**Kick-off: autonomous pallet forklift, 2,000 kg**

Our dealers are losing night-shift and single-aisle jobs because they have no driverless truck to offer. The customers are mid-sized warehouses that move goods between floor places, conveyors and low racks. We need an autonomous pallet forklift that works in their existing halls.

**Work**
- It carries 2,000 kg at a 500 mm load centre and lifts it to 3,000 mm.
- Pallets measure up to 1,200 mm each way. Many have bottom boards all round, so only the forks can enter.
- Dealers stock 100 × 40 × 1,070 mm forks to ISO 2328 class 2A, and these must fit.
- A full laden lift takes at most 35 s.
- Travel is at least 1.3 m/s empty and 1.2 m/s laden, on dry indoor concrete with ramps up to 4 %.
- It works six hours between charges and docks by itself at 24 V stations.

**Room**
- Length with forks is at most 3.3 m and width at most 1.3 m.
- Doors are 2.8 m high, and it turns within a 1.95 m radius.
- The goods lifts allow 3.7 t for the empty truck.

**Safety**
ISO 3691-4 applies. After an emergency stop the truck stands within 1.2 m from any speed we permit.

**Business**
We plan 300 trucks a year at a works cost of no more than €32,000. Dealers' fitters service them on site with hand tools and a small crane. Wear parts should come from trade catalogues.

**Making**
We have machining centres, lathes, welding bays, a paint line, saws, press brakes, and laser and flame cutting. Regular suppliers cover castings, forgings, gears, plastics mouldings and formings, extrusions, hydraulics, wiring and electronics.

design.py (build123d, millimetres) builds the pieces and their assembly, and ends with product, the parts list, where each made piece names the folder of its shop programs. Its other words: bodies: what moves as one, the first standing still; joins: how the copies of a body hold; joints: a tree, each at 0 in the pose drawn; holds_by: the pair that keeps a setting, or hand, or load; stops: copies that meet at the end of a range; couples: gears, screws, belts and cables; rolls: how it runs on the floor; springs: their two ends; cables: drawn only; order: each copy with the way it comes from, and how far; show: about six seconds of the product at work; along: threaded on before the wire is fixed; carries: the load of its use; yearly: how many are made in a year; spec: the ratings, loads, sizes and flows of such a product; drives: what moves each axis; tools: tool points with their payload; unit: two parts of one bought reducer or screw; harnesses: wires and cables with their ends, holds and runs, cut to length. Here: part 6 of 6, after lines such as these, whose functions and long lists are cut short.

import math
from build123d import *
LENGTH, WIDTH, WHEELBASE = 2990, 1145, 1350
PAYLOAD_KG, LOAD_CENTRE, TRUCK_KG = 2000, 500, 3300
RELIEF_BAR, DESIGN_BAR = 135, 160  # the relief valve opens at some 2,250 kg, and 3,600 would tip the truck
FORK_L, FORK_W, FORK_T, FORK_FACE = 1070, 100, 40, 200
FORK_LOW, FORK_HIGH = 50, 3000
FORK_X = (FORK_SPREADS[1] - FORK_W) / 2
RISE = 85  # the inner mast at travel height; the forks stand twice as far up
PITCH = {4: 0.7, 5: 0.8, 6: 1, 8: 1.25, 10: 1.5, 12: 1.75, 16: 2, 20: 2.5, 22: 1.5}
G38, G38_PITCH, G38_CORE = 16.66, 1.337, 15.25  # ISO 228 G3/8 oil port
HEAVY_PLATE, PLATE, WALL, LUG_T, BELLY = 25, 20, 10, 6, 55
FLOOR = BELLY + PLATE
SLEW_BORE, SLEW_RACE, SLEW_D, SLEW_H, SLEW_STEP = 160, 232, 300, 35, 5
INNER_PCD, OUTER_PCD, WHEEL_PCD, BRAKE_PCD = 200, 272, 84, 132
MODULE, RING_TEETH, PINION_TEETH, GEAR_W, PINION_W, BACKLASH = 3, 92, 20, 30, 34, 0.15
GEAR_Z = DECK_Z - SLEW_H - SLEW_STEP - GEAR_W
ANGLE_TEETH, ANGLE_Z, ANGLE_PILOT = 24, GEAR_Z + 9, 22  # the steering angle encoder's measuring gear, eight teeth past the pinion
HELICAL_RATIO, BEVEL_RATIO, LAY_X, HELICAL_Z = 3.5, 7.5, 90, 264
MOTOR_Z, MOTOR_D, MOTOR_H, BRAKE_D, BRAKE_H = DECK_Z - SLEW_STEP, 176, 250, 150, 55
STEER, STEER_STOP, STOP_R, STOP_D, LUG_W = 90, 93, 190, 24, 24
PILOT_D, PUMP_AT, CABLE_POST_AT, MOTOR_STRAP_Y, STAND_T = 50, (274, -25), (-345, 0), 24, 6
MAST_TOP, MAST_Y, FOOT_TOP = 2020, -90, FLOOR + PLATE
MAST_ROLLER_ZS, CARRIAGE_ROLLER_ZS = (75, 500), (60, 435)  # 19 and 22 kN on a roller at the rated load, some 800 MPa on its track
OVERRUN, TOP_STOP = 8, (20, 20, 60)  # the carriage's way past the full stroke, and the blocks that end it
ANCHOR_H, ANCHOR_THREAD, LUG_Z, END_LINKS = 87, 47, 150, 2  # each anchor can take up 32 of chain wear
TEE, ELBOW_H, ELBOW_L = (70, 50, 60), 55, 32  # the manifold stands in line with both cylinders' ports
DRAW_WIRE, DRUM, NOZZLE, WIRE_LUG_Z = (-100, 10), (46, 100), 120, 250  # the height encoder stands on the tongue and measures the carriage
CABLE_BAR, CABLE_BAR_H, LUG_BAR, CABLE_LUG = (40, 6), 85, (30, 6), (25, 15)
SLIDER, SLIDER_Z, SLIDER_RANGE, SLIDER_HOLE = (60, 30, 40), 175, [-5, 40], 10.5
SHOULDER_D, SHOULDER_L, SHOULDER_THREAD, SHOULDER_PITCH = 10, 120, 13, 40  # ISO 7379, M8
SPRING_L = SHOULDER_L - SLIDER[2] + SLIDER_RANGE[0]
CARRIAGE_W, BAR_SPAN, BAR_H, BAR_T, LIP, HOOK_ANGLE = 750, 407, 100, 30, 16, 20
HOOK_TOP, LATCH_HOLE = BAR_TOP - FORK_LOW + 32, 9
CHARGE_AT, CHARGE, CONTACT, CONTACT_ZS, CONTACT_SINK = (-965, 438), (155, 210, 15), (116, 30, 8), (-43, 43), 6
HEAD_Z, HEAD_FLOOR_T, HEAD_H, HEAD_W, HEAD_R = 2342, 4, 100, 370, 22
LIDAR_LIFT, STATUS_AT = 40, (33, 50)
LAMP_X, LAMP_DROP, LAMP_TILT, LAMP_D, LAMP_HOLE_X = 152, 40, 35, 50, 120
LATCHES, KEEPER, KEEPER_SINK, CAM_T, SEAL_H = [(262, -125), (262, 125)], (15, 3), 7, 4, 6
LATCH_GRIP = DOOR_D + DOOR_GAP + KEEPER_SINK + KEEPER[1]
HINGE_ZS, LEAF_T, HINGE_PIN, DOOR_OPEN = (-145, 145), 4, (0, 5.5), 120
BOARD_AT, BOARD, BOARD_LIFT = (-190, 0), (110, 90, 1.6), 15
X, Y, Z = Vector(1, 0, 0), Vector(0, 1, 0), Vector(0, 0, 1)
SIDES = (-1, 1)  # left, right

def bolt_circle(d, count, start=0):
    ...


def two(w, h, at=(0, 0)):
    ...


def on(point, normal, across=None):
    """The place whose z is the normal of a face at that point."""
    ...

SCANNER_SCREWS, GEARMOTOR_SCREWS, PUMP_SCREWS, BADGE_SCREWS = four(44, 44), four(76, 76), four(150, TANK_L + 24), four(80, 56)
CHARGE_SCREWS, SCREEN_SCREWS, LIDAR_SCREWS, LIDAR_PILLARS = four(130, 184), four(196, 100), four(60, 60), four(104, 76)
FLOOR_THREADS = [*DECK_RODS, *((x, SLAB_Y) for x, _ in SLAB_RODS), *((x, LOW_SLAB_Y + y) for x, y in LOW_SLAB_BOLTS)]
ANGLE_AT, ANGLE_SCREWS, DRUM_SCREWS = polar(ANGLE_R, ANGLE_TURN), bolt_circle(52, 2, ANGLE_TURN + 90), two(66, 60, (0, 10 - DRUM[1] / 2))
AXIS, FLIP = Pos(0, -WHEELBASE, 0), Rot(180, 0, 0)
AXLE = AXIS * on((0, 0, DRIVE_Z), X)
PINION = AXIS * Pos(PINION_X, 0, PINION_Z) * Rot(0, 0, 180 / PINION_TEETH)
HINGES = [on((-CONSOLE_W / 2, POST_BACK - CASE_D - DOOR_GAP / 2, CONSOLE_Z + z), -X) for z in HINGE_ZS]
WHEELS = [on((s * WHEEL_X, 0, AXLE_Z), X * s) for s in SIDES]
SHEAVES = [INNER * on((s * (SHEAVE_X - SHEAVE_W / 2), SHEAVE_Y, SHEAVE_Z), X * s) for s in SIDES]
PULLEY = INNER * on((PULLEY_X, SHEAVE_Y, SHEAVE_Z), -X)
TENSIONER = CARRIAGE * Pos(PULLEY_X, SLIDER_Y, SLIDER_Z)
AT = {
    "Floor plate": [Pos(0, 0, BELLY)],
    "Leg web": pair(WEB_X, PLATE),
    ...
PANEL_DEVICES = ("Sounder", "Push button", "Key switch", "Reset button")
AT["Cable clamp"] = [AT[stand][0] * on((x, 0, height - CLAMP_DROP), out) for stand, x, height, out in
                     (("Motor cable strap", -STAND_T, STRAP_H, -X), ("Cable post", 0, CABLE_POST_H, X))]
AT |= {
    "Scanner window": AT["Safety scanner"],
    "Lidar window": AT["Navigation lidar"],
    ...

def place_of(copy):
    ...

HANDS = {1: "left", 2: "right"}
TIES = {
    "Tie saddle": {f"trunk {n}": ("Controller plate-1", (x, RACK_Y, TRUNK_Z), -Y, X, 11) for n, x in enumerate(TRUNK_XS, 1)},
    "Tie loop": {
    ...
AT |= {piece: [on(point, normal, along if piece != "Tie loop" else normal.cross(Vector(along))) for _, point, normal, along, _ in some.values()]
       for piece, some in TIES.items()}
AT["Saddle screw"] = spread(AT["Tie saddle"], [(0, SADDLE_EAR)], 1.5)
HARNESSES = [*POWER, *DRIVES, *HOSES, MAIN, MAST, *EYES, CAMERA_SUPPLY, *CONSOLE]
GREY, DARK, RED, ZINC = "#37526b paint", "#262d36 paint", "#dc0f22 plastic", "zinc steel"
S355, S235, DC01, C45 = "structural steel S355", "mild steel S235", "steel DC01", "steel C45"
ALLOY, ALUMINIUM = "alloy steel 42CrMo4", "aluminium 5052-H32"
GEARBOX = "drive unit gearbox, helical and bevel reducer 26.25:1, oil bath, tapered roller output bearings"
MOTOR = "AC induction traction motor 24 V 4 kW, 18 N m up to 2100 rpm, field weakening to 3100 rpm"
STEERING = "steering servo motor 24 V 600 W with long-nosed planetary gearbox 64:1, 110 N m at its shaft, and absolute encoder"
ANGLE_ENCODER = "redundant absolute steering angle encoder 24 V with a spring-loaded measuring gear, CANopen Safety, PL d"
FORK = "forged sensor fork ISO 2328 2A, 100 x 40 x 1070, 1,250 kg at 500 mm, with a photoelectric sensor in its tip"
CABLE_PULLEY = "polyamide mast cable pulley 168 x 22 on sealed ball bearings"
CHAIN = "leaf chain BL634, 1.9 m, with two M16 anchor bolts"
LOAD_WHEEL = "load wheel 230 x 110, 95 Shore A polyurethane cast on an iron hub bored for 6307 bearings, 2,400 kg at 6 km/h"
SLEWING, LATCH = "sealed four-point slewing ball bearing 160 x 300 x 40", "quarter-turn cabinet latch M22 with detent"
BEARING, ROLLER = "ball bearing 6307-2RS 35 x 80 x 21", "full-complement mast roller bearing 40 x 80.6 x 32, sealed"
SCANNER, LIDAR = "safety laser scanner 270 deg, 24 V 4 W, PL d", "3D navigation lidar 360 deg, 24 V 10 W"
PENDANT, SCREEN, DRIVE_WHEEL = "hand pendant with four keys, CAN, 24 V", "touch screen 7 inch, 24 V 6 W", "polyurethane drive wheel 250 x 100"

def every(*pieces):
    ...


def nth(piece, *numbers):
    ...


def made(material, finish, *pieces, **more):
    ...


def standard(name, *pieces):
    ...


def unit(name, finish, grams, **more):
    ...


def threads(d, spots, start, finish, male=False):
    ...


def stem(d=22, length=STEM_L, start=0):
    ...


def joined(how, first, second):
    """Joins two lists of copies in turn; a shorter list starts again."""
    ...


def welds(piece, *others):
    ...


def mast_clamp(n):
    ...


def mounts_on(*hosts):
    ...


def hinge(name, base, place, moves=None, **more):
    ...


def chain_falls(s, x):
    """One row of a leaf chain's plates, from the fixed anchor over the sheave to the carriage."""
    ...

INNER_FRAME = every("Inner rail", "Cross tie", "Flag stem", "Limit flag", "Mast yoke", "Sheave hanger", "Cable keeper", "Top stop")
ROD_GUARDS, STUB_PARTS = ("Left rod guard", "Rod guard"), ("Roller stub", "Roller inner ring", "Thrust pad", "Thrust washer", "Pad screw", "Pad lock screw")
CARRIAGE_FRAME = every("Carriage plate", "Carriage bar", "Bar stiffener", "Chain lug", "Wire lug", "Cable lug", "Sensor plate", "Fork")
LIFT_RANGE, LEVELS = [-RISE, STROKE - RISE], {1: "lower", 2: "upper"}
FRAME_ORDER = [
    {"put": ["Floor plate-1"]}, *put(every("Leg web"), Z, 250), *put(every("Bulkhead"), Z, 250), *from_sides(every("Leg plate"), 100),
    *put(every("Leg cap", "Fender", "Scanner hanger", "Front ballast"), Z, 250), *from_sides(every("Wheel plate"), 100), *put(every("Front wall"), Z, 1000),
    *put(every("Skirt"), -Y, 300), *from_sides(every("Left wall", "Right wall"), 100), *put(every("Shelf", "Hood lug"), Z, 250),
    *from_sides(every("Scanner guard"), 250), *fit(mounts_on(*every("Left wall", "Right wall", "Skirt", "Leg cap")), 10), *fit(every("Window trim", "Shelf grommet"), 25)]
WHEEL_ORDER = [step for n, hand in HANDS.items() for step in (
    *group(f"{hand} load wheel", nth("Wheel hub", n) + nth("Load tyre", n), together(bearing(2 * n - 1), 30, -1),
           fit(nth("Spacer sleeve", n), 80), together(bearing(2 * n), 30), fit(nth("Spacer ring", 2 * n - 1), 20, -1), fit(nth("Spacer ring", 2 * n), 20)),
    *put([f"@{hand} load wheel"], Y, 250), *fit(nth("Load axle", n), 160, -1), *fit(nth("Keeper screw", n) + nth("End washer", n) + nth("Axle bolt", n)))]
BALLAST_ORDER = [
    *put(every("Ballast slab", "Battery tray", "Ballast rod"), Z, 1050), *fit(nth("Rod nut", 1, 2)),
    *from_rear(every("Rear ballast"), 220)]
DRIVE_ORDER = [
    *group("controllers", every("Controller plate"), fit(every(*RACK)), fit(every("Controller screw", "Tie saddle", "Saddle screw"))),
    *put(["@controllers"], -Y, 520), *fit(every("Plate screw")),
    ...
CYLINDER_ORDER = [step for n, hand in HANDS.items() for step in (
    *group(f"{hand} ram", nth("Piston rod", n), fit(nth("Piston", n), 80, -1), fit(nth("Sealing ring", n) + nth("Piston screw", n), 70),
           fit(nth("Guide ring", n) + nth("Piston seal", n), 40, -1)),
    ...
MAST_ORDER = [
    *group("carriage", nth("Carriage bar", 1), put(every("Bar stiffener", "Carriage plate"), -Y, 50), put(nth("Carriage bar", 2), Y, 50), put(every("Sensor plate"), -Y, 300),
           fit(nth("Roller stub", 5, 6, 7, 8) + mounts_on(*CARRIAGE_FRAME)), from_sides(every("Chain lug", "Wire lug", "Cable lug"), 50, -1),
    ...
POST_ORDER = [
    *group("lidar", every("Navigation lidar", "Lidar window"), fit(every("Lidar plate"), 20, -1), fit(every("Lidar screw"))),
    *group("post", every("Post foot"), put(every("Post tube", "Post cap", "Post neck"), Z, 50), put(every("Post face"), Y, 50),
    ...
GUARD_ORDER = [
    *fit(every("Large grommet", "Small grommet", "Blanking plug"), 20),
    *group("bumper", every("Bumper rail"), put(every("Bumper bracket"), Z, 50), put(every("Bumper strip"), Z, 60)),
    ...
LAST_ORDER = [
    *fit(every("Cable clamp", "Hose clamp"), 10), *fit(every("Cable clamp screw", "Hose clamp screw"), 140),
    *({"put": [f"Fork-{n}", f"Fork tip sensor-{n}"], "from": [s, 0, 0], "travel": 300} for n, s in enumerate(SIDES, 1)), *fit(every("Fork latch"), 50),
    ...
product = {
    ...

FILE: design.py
    "pieces": {
        **made(S355, GREY, "Floor plate", threads=threads(20, FLOOR_THREADS, PLATE, 0)),
        **made(S355, GREY, "Leg web", "Leg plate", "Leg cap", "Fender", "Wheel plate", "Drive plate", "Mast foot", "Outer rail", "Mast cheek",
               "Back plate", "Mast tie", "Inner rail", "Cross tie", "Mast yoke", "Sheave hanger", "Top stop", "Cylinder base", "Cylinder barrel", "Cylinder collar"),
        **made(S235, GREY, "Bulkhead", "Front wall", "Skirt", "Left wall", "Right wall", "Shelf", "Scanner guard", "Hood lug", "Mast crown",
               *ROD_GUARDS, "Guard pad", "Cylinder saddle", "Cylinder strap", "Cable bar", "Cable keeper", "Flag stem", "Limit flag",
               "Bumper bracket", "Post foot", "Post tube", "Post cap", "Head floor", "Latch keeper",
               "Backrest side", "Backrest rail", "Backrest bow", "Backrest slat", "Back rib", "Scanner hanger", "Front ballast"),
        **made(S235, "light grey paint", "Grab rail"),
        **made(S355, DARK, "Carriage plate", "Carriage bar", "Bar stiffener", "Chain lug", "Wire lug", "Cable lug", "Sensor plate", "Roller stub"),
        **made(S235, DARK, "Ballast slab", "Low ballast", "Rear ballast", "Battery tray", "Bumper rail", "Lid rail", "Hood stay"),
        **made(S235, ZINC, "End washer", "Pinion washer", "Oil manifold", "Lidar plate", "Mast shim", "Yoke sleeve", "Tensioner slider"),
        **made("stainless steel 304", "stainless steel", "Tensioner spring"),
        **made(S355, ZINC, "Motor cable strap", "Cable post"),
        **made(S355, "blackened steel", "Spacer sleeve", "Spacer ring"),
        **made(C45, "blackened steel", "Sheave pin", "Steering stop"),
        **made(C45, ZINC, "Load axle", "Chain sheave"),
        **made(ALLOY, "steel", "Ring gear", "Steering pinion"),
        **made(C45, "chrome", "Piston rod"),
        **made("cast iron", "cast iron", "Piston", "Cylinder gland"),
        **made(S355, "blackened steel", "Thrust pad"),
        **made(DC01, GREY, "Post neck", "Post face", "Head band", "Head lid", "Lamp bracket", "Console case", "Console door", "Pendant holster"),
        **made(ALUMINIUM, "aluminium", "Controller plate", "Console panel", "Data plate"),
        **made("ABS", RED, "Rear hood", "Top lid"),
        **made("acetal (POM)", "#22d87c plastic", "Charging plate"),
        **made("copper", "copper", "Charging contact"),
        **made("FR4", "green plastic", "Interface board"),
        "Battery": unit("lithium iron phosphate battery 24 V 200 Ah, 200 A and 400 A for 30 s, with management, protection, thermistors and fused outlets of 15 and 10 A", "#1e7a3c paint", 70000),
        "Load tyre": unit(LOAD_WHEEL, "#e2b53e plastic", 1850, material="TPU"),
        "Wheel hub": unit(LOAD_WHEEL, "black paint", 18400, material="cast iron"),
        "Bearing inner ring": unit(BEARING, "steel", 200),
        "Bearing outer ring": unit(BEARING, "steel", 260),
        "Roller inner ring": unit(ROLLER, "steel", 200),
        "Roller outer ring": unit(ROLLER, "steel", 400),
        "Slewing outer ring": unit(SLEWING, "steel", 7300, threads=threads(12, bolt_circle(OUTER_PCD, 6, 30), SLEW_H, 0)),
        "Slewing inner ring": unit(SLEWING, "steel", 5900, threads=threads(10, bolt_circle(INNER_PCD, 6), SLEW_H, 0)),
        "Gearbox housing": unit(GEARBOX, "black paint", 26000, threads=threads(12, bolt_circle(INNER_PCD, 6, 30), GEAR_Z, GEAR_Z - 19)),
        "Gearbox input": unit(GEARBOX, "steel", 600),
        "Gearbox layshaft": unit(GEARBOX, "steel", 2300),
        "Gearbox output": unit(GEARBOX, "steel", 5800, threads=threads(12, bolt_circle(WHEEL_PCD, 5), 20, 40)),
        "Output bearing": unit(GEARBOX, "steel", 370),
        "Output seal": unit(GEARBOX, "black rubber", 40),
        "Drive wheel rim": unit(DRIVE_WHEEL, "black paint", 6900),
        "Drive tyre": unit(DRIVE_WHEEL, "#e2a21e plastic", 2200, material="TPU"),
        "Traction stator": unit(MOTOR, "aluminium", 21000, threads=threads(6, bolt_circle(BRAKE_PCD, 3, 90), MOTOR_H, MOTOR_H - 16)),
        "Traction rotor": unit(MOTOR, "steel", 10500),
        "Traction brake": unit("dual-circuit spring-applied brake, size 12, 24 V 40 W, two stages of 16 N m with a coil each", ZINC, 4900,
                               threads=threads(4, two(68, 0), BRAKE_H, BRAKE_H - 10) + threads(6, two(24, 0, (0, MOTOR_STRAP_Y + 28)), BRAKE_H, BRAKE_H - 15)),
        "Traction encoder": unit("redundant incremental encoder, two separate channels of 1024 lines, PL d", "black plastic", 90),
        "Angle encoder": unit(ANGLE_ENCODER, "aluminium", 200, threads=threads(4, ANGLE_SCREWS, 0, -8)),
        "Measuring gear": unit(ANGLE_ENCODER, "white plastic", 90),
        "Steering gearmotor": unit(STEERING, "black paint", 5500),
        "Steering shaft": unit(STEERING, "steel", 700, threads=threads(8, [(0, 0)], 0.5, 19)),
        "Pinion key": unit("parallel key DIN 6885 A 6 x 6 x 28", "steel", 8),
        "Pump unit": unit(f"hydraulic power unit 24 V 3 kW: gear pump 12 l/min laden and 18 empty, {RELIEF_BAR} bar relief, 11 l tank, filter, seat valve, "
                          "proportional lowering valve, pressure sensor", "dark grey paint", 40000),
        "Traction controller": unit("AC motor controller 24 V 350 A with precharge and safe torque off, CAN", "black plastic", 2200),
        "Pump controller": unit("AC motor controller 24 V 350 A with precharge and safe torque off, CAN", "black plastic", 2200),
        "Steering controller": unit("servo controller 24 V 50 A with precharge and safe torque off, CAN", "black plastic", 600),
        "Bus bar block": unit("two-pole bus bar block 400 A with a 50 A fused outlet", "dark grey plastic", 900),
        "Safety controller": unit("safety controller 24 V with speed and position monitor, relay outputs and a buffered, delayed brake output, two channels, PL d", "yellow plastic", 500),
        "DC converter": unit("isolated DC converter 24 V to 24 V 150 W with a separately fed key relay and its two 5 A fuses", "aluminium", 450),
        "Main contactor": unit("main contactor 24 V 300 A with mirror contact", "black plastic", 650),
        "Fuse block": unit("fuse holder with 250 A fuse", "black plastic", 200),
        "Mast hub": unit("IP67 Ethernet I/O hub 24 V 3 W, with a 0.5 A supply on each sensor port", "black plastic", 450),
        "Height encoder": unit("redundant absolute draw-wire encoder 4 m, 24 V, CANopen Safety, PL d", "aluminium", 1100),
        "Wire eye": unit("draw-wire eye M6", ZINC, 8, threads=stem(6, LUG_BAR[1])),
        "Top limit switch": unit("inductive proximity switch 24 V, 8 mm range", "orange plastic", 120),
        "Piston seal": unit("polyurethane U-cup piston seal 50 x 40 x 7", "blue rubber", 5, material="TPU"),
        "Sealing ring": unit("copper sealing ring DIN 7603 A 12 x 18", "copper", 1.8, material="copper"),
        "Yoke washer": unit("large washer ISO 7093 M12", ZINC, 22),
        "Thrust washer": unit("bronze thrust washer 26 x 44 x 1.5", "bronze", 13, material="phosphor bronze"),
        "Breather": unit("sintered bronze breather M5", "brass", 2, threads=stem(5, 3.5)),
        "Guide ring": unit("split bronze-filled PTFE guide ring 50 x 9.8 x 1.5", "brown plastic", 7, material="PTFE", flexible=True),
        "Guide band": unit("split bronze-filled PTFE guide band 40 x 24.8 x 1.5", "brown plastic", 14, material="PTFE", flexible=True),
        "Rod seal": unit("rod seal 40 x 50 x 7 for an ISO 5597 groove", "black rubber", 5, material="rubber NBR"),
        "Rod wiper": unit("snap-in rod wiper 40 x 48 x 8 for an ISO 6195 A groove", "black rubber", 4, material="rubber NBR"),
        "Burst valve": unit("hose burst valve G3/8 with captive seal", ZINC, 90, threads=stem(G38, 10)),
        "Hose adapter": unit("hose adapter G3/8 with captive seal", ZINC, 50, threads=stem(G38, 10)),
        "Hose elbow": unit("adjustable hose elbow G3/8 with lock nut and seal", ZINC, 140, threads=stem(G38, 10)),
        "Hose clamp": unit("two-piece block clamp DIN 3015, 15 mm", "green plastic", 30, material="PA6"),
        "Cable clamp": unit("two-piece block clamp DIN 3015, 26 mm", "black plastic", 55, material="PA6"),
        "Mast clamp": unit("two-piece block clamp DIN 3015, 10 mm", "black plastic", 22, material="PA6"),
        "Tensioner screw": unit("shoulder screw ISO 7379 10 x 120, M8", "blackened steel", 88, threads=stem(8, SHOULDER_THREAD)),
        "Cable pulley": unit(CABLE_PULLEY, "grey plastic", 480, material="PA6"),
        "Pulley hub": unit(CABLE_PULLEY, "steel", 100),
        "Leaf chain": unit(CHAIN, "blackened steel", 190),
        "Chain anchor": unit(CHAIN, ZINC, 230, threads=stem(16, 48, ANCHOR_THREAD)),
        "Fork latch": unit("spring index plunger M12, 8 mm pin", ZINC, 70, threads=stem(12, 14)),
        "Pallet camera": unit("3D pallet camera 24 V 6 W, with a supply socket of its own", "black plastic", 300),
        "Load sensor": unit("photoelectric load presence sensor 24 V", "black plastic", 60),
        "Fork": unit(FORK, DARK, 49000, material=ALLOY, threads=threads(12, [(0, -FORK_T - LIP / 2)], HOOK_TOP, HOOK_TOP - 18)),
        "Fork tip sensor": unit(FORK, "black plastic", 20),
        "Junction box": unit("IP67 sensor junction box, four M8 sockets", "black plastic", 90),
        "Pallet": unit("EN 13698-1 pallet 800 x 1200", "pine", 22000, material="pine", prop=True),
        "Blanking plug": unit("blanking plug for a 22 mm hole", "grey rubber", 6, material="rubber EPDM"),
        "Large grommet": unit("grommet for a 36 mm hole", "black rubber", 8, material="rubber EPDM"),
        "Shelf grommet": unit("grommet for a 36 mm hole in 15 mm plate", "black rubber", 10, material="rubber EPDM"),
        "Mast grommet": unit("grommet for a 36 mm hole in 15 mm plate", "black rubber", 10, material="rubber EPDM"),
        "Console grommet": unit("grommet for a 50 mm hole", "black rubber", 14, material="rubber EPDM"),
        "Window trim": unit("edge trim for 10 mm plate, 0.83 m", "black rubber", 50, material="rubber EPDM"),
        "Door seal": unit("self-adhesive EPDM foam edge seal, 1.95 m", "black rubber", 25, material="foam"),
        "Contact stud": unit("brass terminal stud M8, hexagon 13 x 25", "brass", 39, material="brass", threads=stem(8, CONTACT[2] - 0.2)),
        "Small grommet": unit("grommet for a 22 mm hole", "black rubber", 4, material="rubber EPDM"),
        "Tie mount": unit("adhesive cable tie mount 19 x 19", "black plastic", 1, material="PA6"),
        "Tie loop": unit("weld-on steel cable tie loop 24 x 8", GREY, 3, material=S235),
        "Tie saddle": unit("screw-on cable tie saddle M4", "black plastic", 1, material="PA6"),
        "Bumper strip": unit("self-adhesive pressure-sensitive safety edge 44 x 32, four-wire", "black rubber", 2500, material="rubber EPDM"),
        "Safety scanner": unit(SCANNER, "black plastic", 200, threads=threads(4, SCANNER_SCREWS, 0, 9)),
        "Scanner window": unit(SCANNER, "#aab2ba plastic", 60),
        "Navigation lidar": unit(LIDAR, "black paint", 600, threads=threads(4, LIDAR_SCREWS, 0, 9)),
        "Lidar window": unit(LIDAR, "#8f1426 plastic", 200),
        "Obstacle camera": unit("3D obstacle camera 24 V 5 W", "black plastic", 200),
        "Status lamp": unit("LED status lamp 24 V 1 W, M22", "white plastic", 45, threads=stem()),
        "Line lamp": unit("red LED line lamp 24 V 3 W", "#b5121f paint", 160, threads=[
            {"male": False, "d": 4, "pitch": PITCH[4], "from": [0, s * (LAMP_D / 2 + 2), 0], "to": [0, s * (LAMP_D / 2 - 7), 0]} for s in SIDES]),
        **{piece: unit(f"hexagon pillar M4 x {length}, male and female", ZINC, 0.4 * length, threads=stem(4, 5) + threads(4, [(0, 0)], length, length - 9))
           for piece, length in (("Lid pillar", HEAD_H), ("Lidar pillar", LIDAR_LIFT), ("Board pillar", BOARD_LIFT))},
        "Navigation computer": unit("fanless navigation computer 24 V 30 W", "aluminium", 1300),
        "Network switch": unit("five-port Ethernet switch with power over Ethernet, 24 V 18 W", "blue paint", 300),
        "Radio": unit("Wi-Fi client radio 24 V 4 W", "black paint", 180),
        "Aerial": unit("Wi-Fi whip aerial with lead, M22", "dark grey plastic", 40, threads=stem()),
        "Screen": unit(SCREEN, "#2c3b4a plastic", 600, threads=threads(4, SCREEN_SCREWS, 0, 7.5)),
        "Screen glass": unit(SCREEN, "#8f9fd6 plastic", 50),
        "Sounder": unit("sounder 24 V 2 W, M22", "#65768c plastic", 90, threads=stem()),
        "Push button": unit("push button 22 mm", "stainless steel", 35, threads=stem()),
        "Key switch": unit("key switch 22 mm", "stainless steel", 50, threads=stem()),
        "Reset button": unit("reset button 22 mm with collar", "#e6dc50 plastic", 35, threads=stem()),
        "Stop button": unit("emergency stop button 22 mm, two break contacts", "#e8402a plastic", 50, threads=stem()),
        "Stop disc": unit("emergency stop backing disc 72 mm", "yellow plastic", 8),
        "Stop collar": unit("emergency stop backing disc 48 mm", "yellow plastic", 4),
        "Door latch": unit(LATCH, "black plastic", 60, threads=stem()),
        "Latch handle": unit(LATCH, "black plastic", 50, threads=threads(6, [(0, 0)], 0.2 - LATCH_GRIP - CAM_T, 12 - LATCH_GRIP)),
        "Latch cam": unit("ramped cam for the cabinet latch, 8 mm square", ZINC, 25),
        **{piece: unit("surface hinge 42 x 38", "black paint", 25) for piece in ("Case leaf", "Door leaf")},
        **{piece: unit("weld nut DIN 929 M4", GREY, 1.2, material=S235, threads=threads(4, [(0, 0)], -0.6, 3.5)) for piece in ("Case weld nut", "Door weld nut")},
        "Cord gland": unit("cable gland M22", "light grey plastic", 15, threads=stem()),
        **{piece: unit("panel nut M22 x 1.5", ZINC, 9, threads=threads(22, [(0, 0)], 0, 5)) for piece in ("Door nut", "Panel nut")},
        "Pendant": unit(PENDANT, "#f2c21a plastic", 380),
        "Pendant keypad": unit(PENDANT, "white plastic", 15),
        "Pendant key": unit(PENDANT, "black plastic", 1),
        # Screws, rods and nuts go in with medium thread lock.
        **standard("ISO7089 M6", "Cover washer", "Charging plate washer"),
        **standard("ISO2338 10x40", "Slewing dowel"),
        **standard("ROD M20x660", "Ballast rod"),
        **standard("ROD M20x370", "Drive plate rod"),
        **standard("ISO4032 M20", "Rod nut"),
        **standard("ISO4032 M16", "Anchor nut"),
        **standard("ISO4032 M8", "Contact nut"),
        **standard("ISO4032 M4", "Holster nut"),
        **standard("ISO4017 M20x120", "Ballast bolt"),
        **standard("ISO4017 M20x45", "Cheek bolt"),
        **standard("ISO4017 M12x25", "Axle bolt"),
        **standard("ISO4017 M12x30", "Wheel bolt", "Backrest bolt"),
        **standard("ISO4017 M12x45", "Pulley bolt"),
        **standard("ISO4017 M10x100", "Saddle bolt"),
        **standard("ISO4017 M8x50", "Tensioner stop"),
        **standard("ISO4017 M8x16", "Bumper bolt", "Pinion bolt"),
        **standard("ISO4762 M12x60", "Gearbox screw"),
        **standard("ISO4762 M12x40", "Slewing screw", "Piston screw"),
        **standard("ISO4017 M12x70", "Yoke screw"),
        **standard("ISO4762 M10x25", "Motor screw", "Post screw"),
        **standard("ISO4762 M10x12", "Keeper screw"),
        **standard("ISO4762 M8x20", "Gearmotor screw", "Pump screw", "Plate screw"),
        **standard("ISO4762 M8x16", "Battery screw"),
        **standard("ISO4762 M6x70", "Manifold screw"),
        **standard("ISO4762 M6x50", "Cable clamp screw"),
        **standard("ISO4762 M6x45", "Hose clamp screw", "Gland screw"),
        **standard("ISO4762 M6x35", "Mast clamp screw"),
        **standard("ISO4762 M6x30", "Brake screw"),
        **standard("ISO4762 M6x16", "Strap screw", "Controller screw", "Lid rail screw", "Charging plate screw", "Console screw", "Height encoder screw"),
        **standard("ISO4762 M4x30", "Angle encoder screw", "Hub screw"),
        **standard("ISO4762 M4x12", "Scanner screw", "Front scanner screw"),
        **standard("ISO7380 M4x10", "Hinge screw", "Holster screw"),
        **standard("ISO7380 M6x12", "Cover screw", "Cam screw"),
        **standard("ISO7380 M4x8", "Encoder screw", "Data plate screw", "Mast sensor screw", "Carriage sensor screw", "Saddle screw",
                   "Panel screw", "Screen screw", "Lidar screw", "Head screw", "Lamp bracket screw", "Lamp screw", "Head lid screw"),
        **standard("ISO10642 M8x30", "Base screw"),
        **standard("ISO10642 M8x25", "Contact screw"),
        **standard("ISO4026 M16x16", "Pad screw", "Pad lock screw"),
    },
    "bodies": {
        "frame": [],
        "drive unit": every("Gearbox housing", "Output bearing", "Output seal", "Ring gear", "Slewing inner ring", "Gearbox screw", "Traction stator", "Motor screw",
                            "Traction brake", "Brake screw", "Traction encoder", "Encoder screw", "Motor cable strap")
                      + nth("Strap screw", 1, 2) + nth("Cable clamp", 1) + nth("Cable clamp screw", 1, 2),
        "drive wheel": every("Gearbox output", "Drive wheel rim", "Drive tyre", "Wheel bolt"),
        "layshaft": every("Gearbox layshaft"),
        "traction rotor": every("Traction rotor", "Gearbox input"),
        "steering pinion": every("Steering shaft", "Steering pinion", "Pinion key", "Pinion washer", "Pinion bolt"),
        "measuring gear": every("Measuring gear"),
        **{f"{hand} load wheel": [f"Wheel hub-{n}", f"Load tyre-{n}", *nth("Bearing outer ring", 2 * n - 1, 2 * n)] for n, hand in HANDS.items()},
        "inner mast": [*INNER_FRAME, *every("Pulley hub", "Pulley bolt", "Sheave pin", "Yoke sleeve", "Yoke washer", "Yoke screw"),
                       *every("Piston rod", "Piston", "Piston seal", "Guide ring", "Sealing ring", "Piston screw"),
                       *nth("Bearing inner ring", 5, 6, 7, 8), *nth("Spacer ring", 5, 6, 7, 8, 9, 10), *nth("End washer", 3, 4), *nth("Axle bolt", 3, 4),
                       *(copy for piece in STUB_PARTS for copy in nth(piece, 1, 2, 3, 4))],
        **{f"{hand} sheave": [f"Chain sheave-{n}", *nth("Bearing outer ring", 2 * n + 3, 2 * n + 4)] for n, hand in HANDS.items()},
        "cable pulley": every("Cable pulley"),
        "carriage": [*CARRIAGE_FRAME, *mounts_on(*CARRIAGE_FRAME), *nth("Chain anchor", 3, 4), *nth("Leaf chain", 3, 4), *nth("Anchor nut", 3, 4, 7, 8),
                     *every("Fork latch", "Backrest side", "Backrest rail", "Backrest bow", "Backrest slat", "Backrest bolt", "Pallet camera", "Load sensor",
                            "Fork tip sensor", "Junction box", "Wire eye", "Carriage sensor screw", "Tensioner screw", "Tensioner stop", "Tensioner spring", "Pallet"),
                     *(copy for piece in STUB_PARTS for copy in nth(piece, 5, 6, 7, 8))],
        "cable tensioner": every("Tensioner slider") + mast_clamp(2),
        **{f"roller {n}": nth("Roller outer ring", n) for n in range(1, 9)},
        "console door": [*every("Console door", "Door leaf", "Door weld nut", "Door latch", "Door nut", "Screen", "Screen glass", "Screen screw", "Stop disc", *PANEL_DEVICES),
                         *nth("Stop button", 3), *nth("Hinge screw", 1, 2, 5, 6), *mounts_on("Console door-1")],
        **{f"{level} latch": [f"Latch handle-{n}", f"Latch cam-{n}", f"Cam screw-{n}"] for n, level in LEVELS.items()},
    },
    # Welds are MAG fillet or butt seams, made in a jig before painting and dressed flush under the mast's foot and round the cylinders.
    # The carriage plates are bevelled from both sides and welded through to the bars, and so are the rod guards to the upper tie, the rails and
    # the crown; these seams get 6 mm fillets on top, and their ends are ground smooth. At the rated load they see 60 to 95 MPa of tension.
    # Beside the mast the leg webs are bevelled from both sides and welded through to the floor plate, round their front ends too, before the leg plates go on.
    "joins": [
        *welds("Floor plate", "Leg web", "Leg plate", "Bulkhead", "Front wall", "Front ballast", "Scanner hanger"), *welds("Leg web", "Leg cap", "Fender", "Bulkhead"),
        *welds("Leg plate", "Leg cap", "Fender", "Skirt"), *welds("Fender", "Wheel plate"), *welds("Skirt", "Scanner guard", "Hood lug"),
        *joined("weld", every("Left wall", "Right wall"), every("Leg plate")), *welds("Shelf", "Bulkhead"),
        *(join for wall in ("Left wall", "Right wall") for join in welds(wall, "Bulkhead", "Front wall", "Skirt", "Shelf")),
        *welds("Outer rail", "Mast foot", "Mast cheek", "Mast crown"), *joined("weld", every(*ROD_GUARDS), every("Outer rail")),
        *welds("Mast crown", *ROD_GUARDS), *welds("Left rod guard", "Guard pad"), *welds("Mast cheek", "Mast foot", "Back plate"),

        *welds("Back plate", "Mast foot", "Back rib"), *welds("Inner rail", "Top stop"),
        *(join for tie in every("Mast tie") for join in joined("weld", [tie], every("Outer rail"))), *joined("weld", nth("Mast tie", 1), every("Mast cheek")),
        *joined("weld", nth("Mast tie", 2), every(*ROD_GUARDS, "Cable bar")), ["Grab rail-1", "Outer rail-1", "weld"],
        *welds("Cylinder barrel", "Cylinder base", "Cylinder collar"), ["Flag stem-1", "Cross tie-1", "weld"], *welds("Flag stem", "Limit flag"),
        *(join for tie in every("Cross tie") for join in joined("weld", [tie], every("Inner rail"))), *welds("Mast yoke", "Inner rail", "Sheave hanger", "Cable keeper"),
        *joined("weld", every("Roller stub"), nth("Inner rail", 1, 1, 2, 2) + nth("Carriage plate", 1, 1, 2, 2)),
        *(join for bar in every("Carriage bar") for join in joined("weld", [bar], every("Carriage plate", "Sensor plate"))), *welds("Carriage plate", "Chain lug"),
        *joined("weld", every("Wire lug", "Cable lug"), every("Carriage plate")), *welds("Bar stiffener", "Carriage plate"), ["Bar stiffener-1", "Carriage bar-1", "weld"],
        *(join for rail in every("Backrest rail", "Backrest bow") for join in joined("weld", [rail], every("Backrest side", "Backrest slat"))),
        *welds("Bumper rail", "Bumper bracket"), *welds("Lid rail", "Hood stay"), *welds("Post tube", "Post foot", "Post cap"),
        *welds("Post neck", "Post cap", "Post face", "Head floor"), *welds("Head floor", "Head band"),
        *welds("Console case", "Latch keeper", "Case weld nut"), *welds("Console door", "Door weld nut"),
        *joined("press", every("Rod seal", "Rod wiper"), every("Cylinder gland")), *joined("press", every("Piston seal"), every("Piston")),
        *joined("press", every("Slewing dowel"), every("Drive plate")), *joined("press", every("Roller inner ring"), every("Roller stub")),
        *joined("press", every("Bearing outer ring"), nth("Wheel hub", 1, 1, 2, 2) + nth("Chain sheave", 1, 1, 2, 2)),
        *joined("press", every("Blanking plug"), every("Left wall")),
        ["Bumper strip-1", "Bumper rail-1", "glue"], ["Door seal-1", "Console case-1", "glue"],
        *joined("glue", every("Thrust washer"), every("Thrust pad")),
        ["Pendant-1", "Pendant holster-1", "rests"],
        *(join for piece, how in (("Tie loop", "weld"), ("Tie mount", "glue")) for join in joined(how, every(piece), [tie[0] for tie in TIES[piece].values()])),
    ],
    "joints": [
        # The steering's two stop posts stand 3 degrees past its range.
        hinge("steering", "frame", AT["Slewing inner ring"][0], "drive unit", range=[-STEER, STEER]),
        hinge("traction", "drive unit", AXLE * FLIP, "drive wheel"),
        hinge("layshaft", "drive unit", AT["Gearbox layshaft"][0]),
        hinge("traction rotor", "drive unit", AT["Traction rotor"][0]),
        hinge("steering pinion", "frame", PINION),
        hinge("measuring gear", "frame", AT["Measuring gear"][0]),
        *(hinge(f"{hand} load wheel", "frame", WHEELS[n - 1]) for n, hand in HANDS.items()),
        {"name": "mast", "type": "slide", "on": "frame", "moves": "inner mast", "at": [0, MAST_Y, MAST_ROLLER_ZS[1]], "axis": [0, 0, 1], "range": LIFT_RANGE},
        {"name": "carriage", "type": "slide", "on": "inner mast", "moves": "carriage", "at": [0, MAST_Y, CARRIAGE_ROLLER_ZS[1]], "axis": [0, 0, 1], "range": LIFT_RANGE},
        {"name": "cable tensioner", "type": "slide", "on": "carriage", "moves": "cable tensioner", "at": list(TENSIONER.position), "axis": [0, 0, 1],
         "range": SLIDER_RANGE, "holds_by": "load"},
        hinge("cable pulley", "inner mast", PULLEY),
        *(hinge(f"{hand} sheave", "inner mast", on(SHEAVES[n - 1].position, X)) for n, hand in HANDS.items()),
        *(hinge(f"roller {k + 1}", "inner mast" if k < 4 else "carriage", place) for k, place in enumerate(AT["Roller outer ring"])),
        hinge("console door", "frame", on((HINGES[0] * Pos(0, *HINGE_PIN)).position, -Z), range=[0, DOOR_OPEN],
              after={f"{level} latch": 90 for level in LEVELS.values()}, holds_by=["Latch cam-1", "Latch keeper-1"]),
        *(hinge(f"{level} latch", "console door", AT["Latch handle"][n - 1], range=[0, 90], holds_by=[f"Door latch-{n}", f"Latch handle-{n}"]) for n, level in LEVELS.items()),
    ],
    "stops": [{"joint": "mast", "at": LIFT_RANGE[0], "between": ["Piston-1", "Cylinder base-1"]},
              {"joint": "mast", "at": LIFT_RANGE[1], "between": ["Piston-1", "Cylinder gland-1"]},
              {"joint": "carriage", "at": LIFT_RANGE[1] + OVERRUN, "between": ["Carriage plate-1", "Top stop-1"]},
              {"joint": "cable tensioner", "at": SLIDER_RANGE[0], "between": ["Tensioner slider-1", "Tensioner screw-1"]},
              {"joint": "cable tensioner", "at": SLIDER_RANGE[1], "between": ["Tensioner slider-1", "Tensioner stop-1"]},
              {"joint": "console door", "at": 0, "between": ["Console door-1", "Door seal-1"]},
              {"joint": "console door", "at": DOOR_OPEN, "between": ["Console door-1", "Pendant holster-1"]}],
    "springs": [{"copy": copy, "from": ["cable tensioner", list(place_of(copy).position)], "to": ["carriage", list(place_of(copy).position + Z * SPRING_L)]}
                for copy in every("Tensioner spring")],
    "couples": [
        {"follows": "steering pinion", "drive": "steering", "ratio": -RING_TEETH / PINION_TEETH, "between": ["Steering pinion-1", "Ring gear-1"]},
        {"follows": "measuring gear", "drive": "steering", "ratio": -RING_TEETH / ANGLE_TEETH, "between": ["Measuring gear-1", "Ring gear-1"]},
        {"follows": "layshaft", "drive": "traction", "ratio": BEVEL_RATIO, "between": ["Gearbox layshaft-1", "Gearbox output-1"], "unit": True},
        {"follows": "traction rotor", "drive": "layshaft", "ratio": -HELICAL_RATIO, "between": ["Gearbox input-1", "Gearbox layshaft-1"], "unit": True},
        {"follows": "carriage", "drive": "mast", "ratio": 1, "cable": True},
        *({"follows": f"roller {k + 1}", "drive": "mast" if k < 4 else "carriage", "between": [f"Roller outer ring-{k + 1}", rail], "friction": True}
          for k, rail in enumerate(nth("Outer rail", 1, 1, 2, 2) + nth("Inner rail", 1, 1, 2, 2))),
    ],
    "rolls": {"along": [0, 1, 0], "driven_by": "traction",
              "wheels": [["traction", "Drive tyre-1"], ["left load wheel", "Load tyre-1"], ["right load wheel", "Load tyre-2"]]},
    # Traction: 18 N m x 26.25 x 0.95 up to 1.0 m/s, and 4 kW from there to 1.5 m/s on the 250 wheel. Steering: 1.9 N m x 64 x 4.6 x 0.85.
    # Lift: two 50 bores at 130 bar, 135 at the relief valve; the forks rise twice as fast, 150 mm/s empty and 100 laden.
    "drives": [{"joint": "traction", "by": ["Traction stator-1", "Traction rotor-1"], "rated": 450, "peak": 700, "speed": 688, "brake": True},
               {"joint": "steering", "by": ["Steering gearmotor-1", "Steering shaft-1"], "rated": 475, "peak": 750, "speed": 60},
               {"joint": "mast", "by": ["Cylinder base-1", "Piston-1"], "rated": 51000, "peak": 53000, "speed": 75, "brake": True}],
    "tools": [{"on": "Fork-1", "at": [-FORK_X, FORK_FACE + LOAD_CENTRE, FORK_LOW + 2 * RISE], "payload_kg": PAYLOAD_KG}],
    "carries": [{"on": every("Fork"), "newtons": PAYLOAD_KG * 9.81}],
    "cables": [*(chain_falls(s, x) for s in SIDES for x in (-6, 6)),
               {"d": 1.5, "finish": "steel", "through": [["frame", [*DRAW_WIRE, FLOOR + NOZZLE], [0, 0, 1]], ["carriage", list((AT["Wire eye"][0] * Pos(0, 0, 16)).position), [0, 0, 1]]]}],
    "harnesses": HARNESSES,
    "order": FRAME_ORDER + WHEEL_ORDER + BALLAST_ORDER + DRIVE_ORDER + CYLINDER_ORDER + MAST_ORDER + GUARD_ORDER + POST_ORDER + LAST_ORDER,
    "show": [{"move": {"traction": 400}, "seconds": 1.5}, {"move": {"mast": 1100}, "seconds": 2.5}, {"move": {"traction": 560}, "seconds": 0.8},
             {"move": {"traction": 400}, "seconds": 0.8}, {"move": {"mast": 0}, "seconds": 2}, {"move": {"traction": 0}, "seconds": 1.5},
             {"move": {"steering": 90}, "seconds": 1.5}, {"move": {"steering": 0}, "seconds": 1.5}],
    "spec": {"size": [LENGTH, WIDTH, None], "grams": TRUCK_KG * 1000, "volts": 24, "watts": 700, "run_hours": 6,
             "loads": [{"in": "Cylinder barrel-1", "bar": DESIGN_BAR}],
             "flows": [{"of": "hydraulic oil", "bar": DESIGN_BAR, "bore": 7, "in": list((AT["Hose elbow"][0] * Pos(0, 4 - ELBOW_L, ELBOW_H)).position),
                        "out": list((place * Pos(0, 0, 22)).position)} for place in AT["Hose adapter"]]},
}
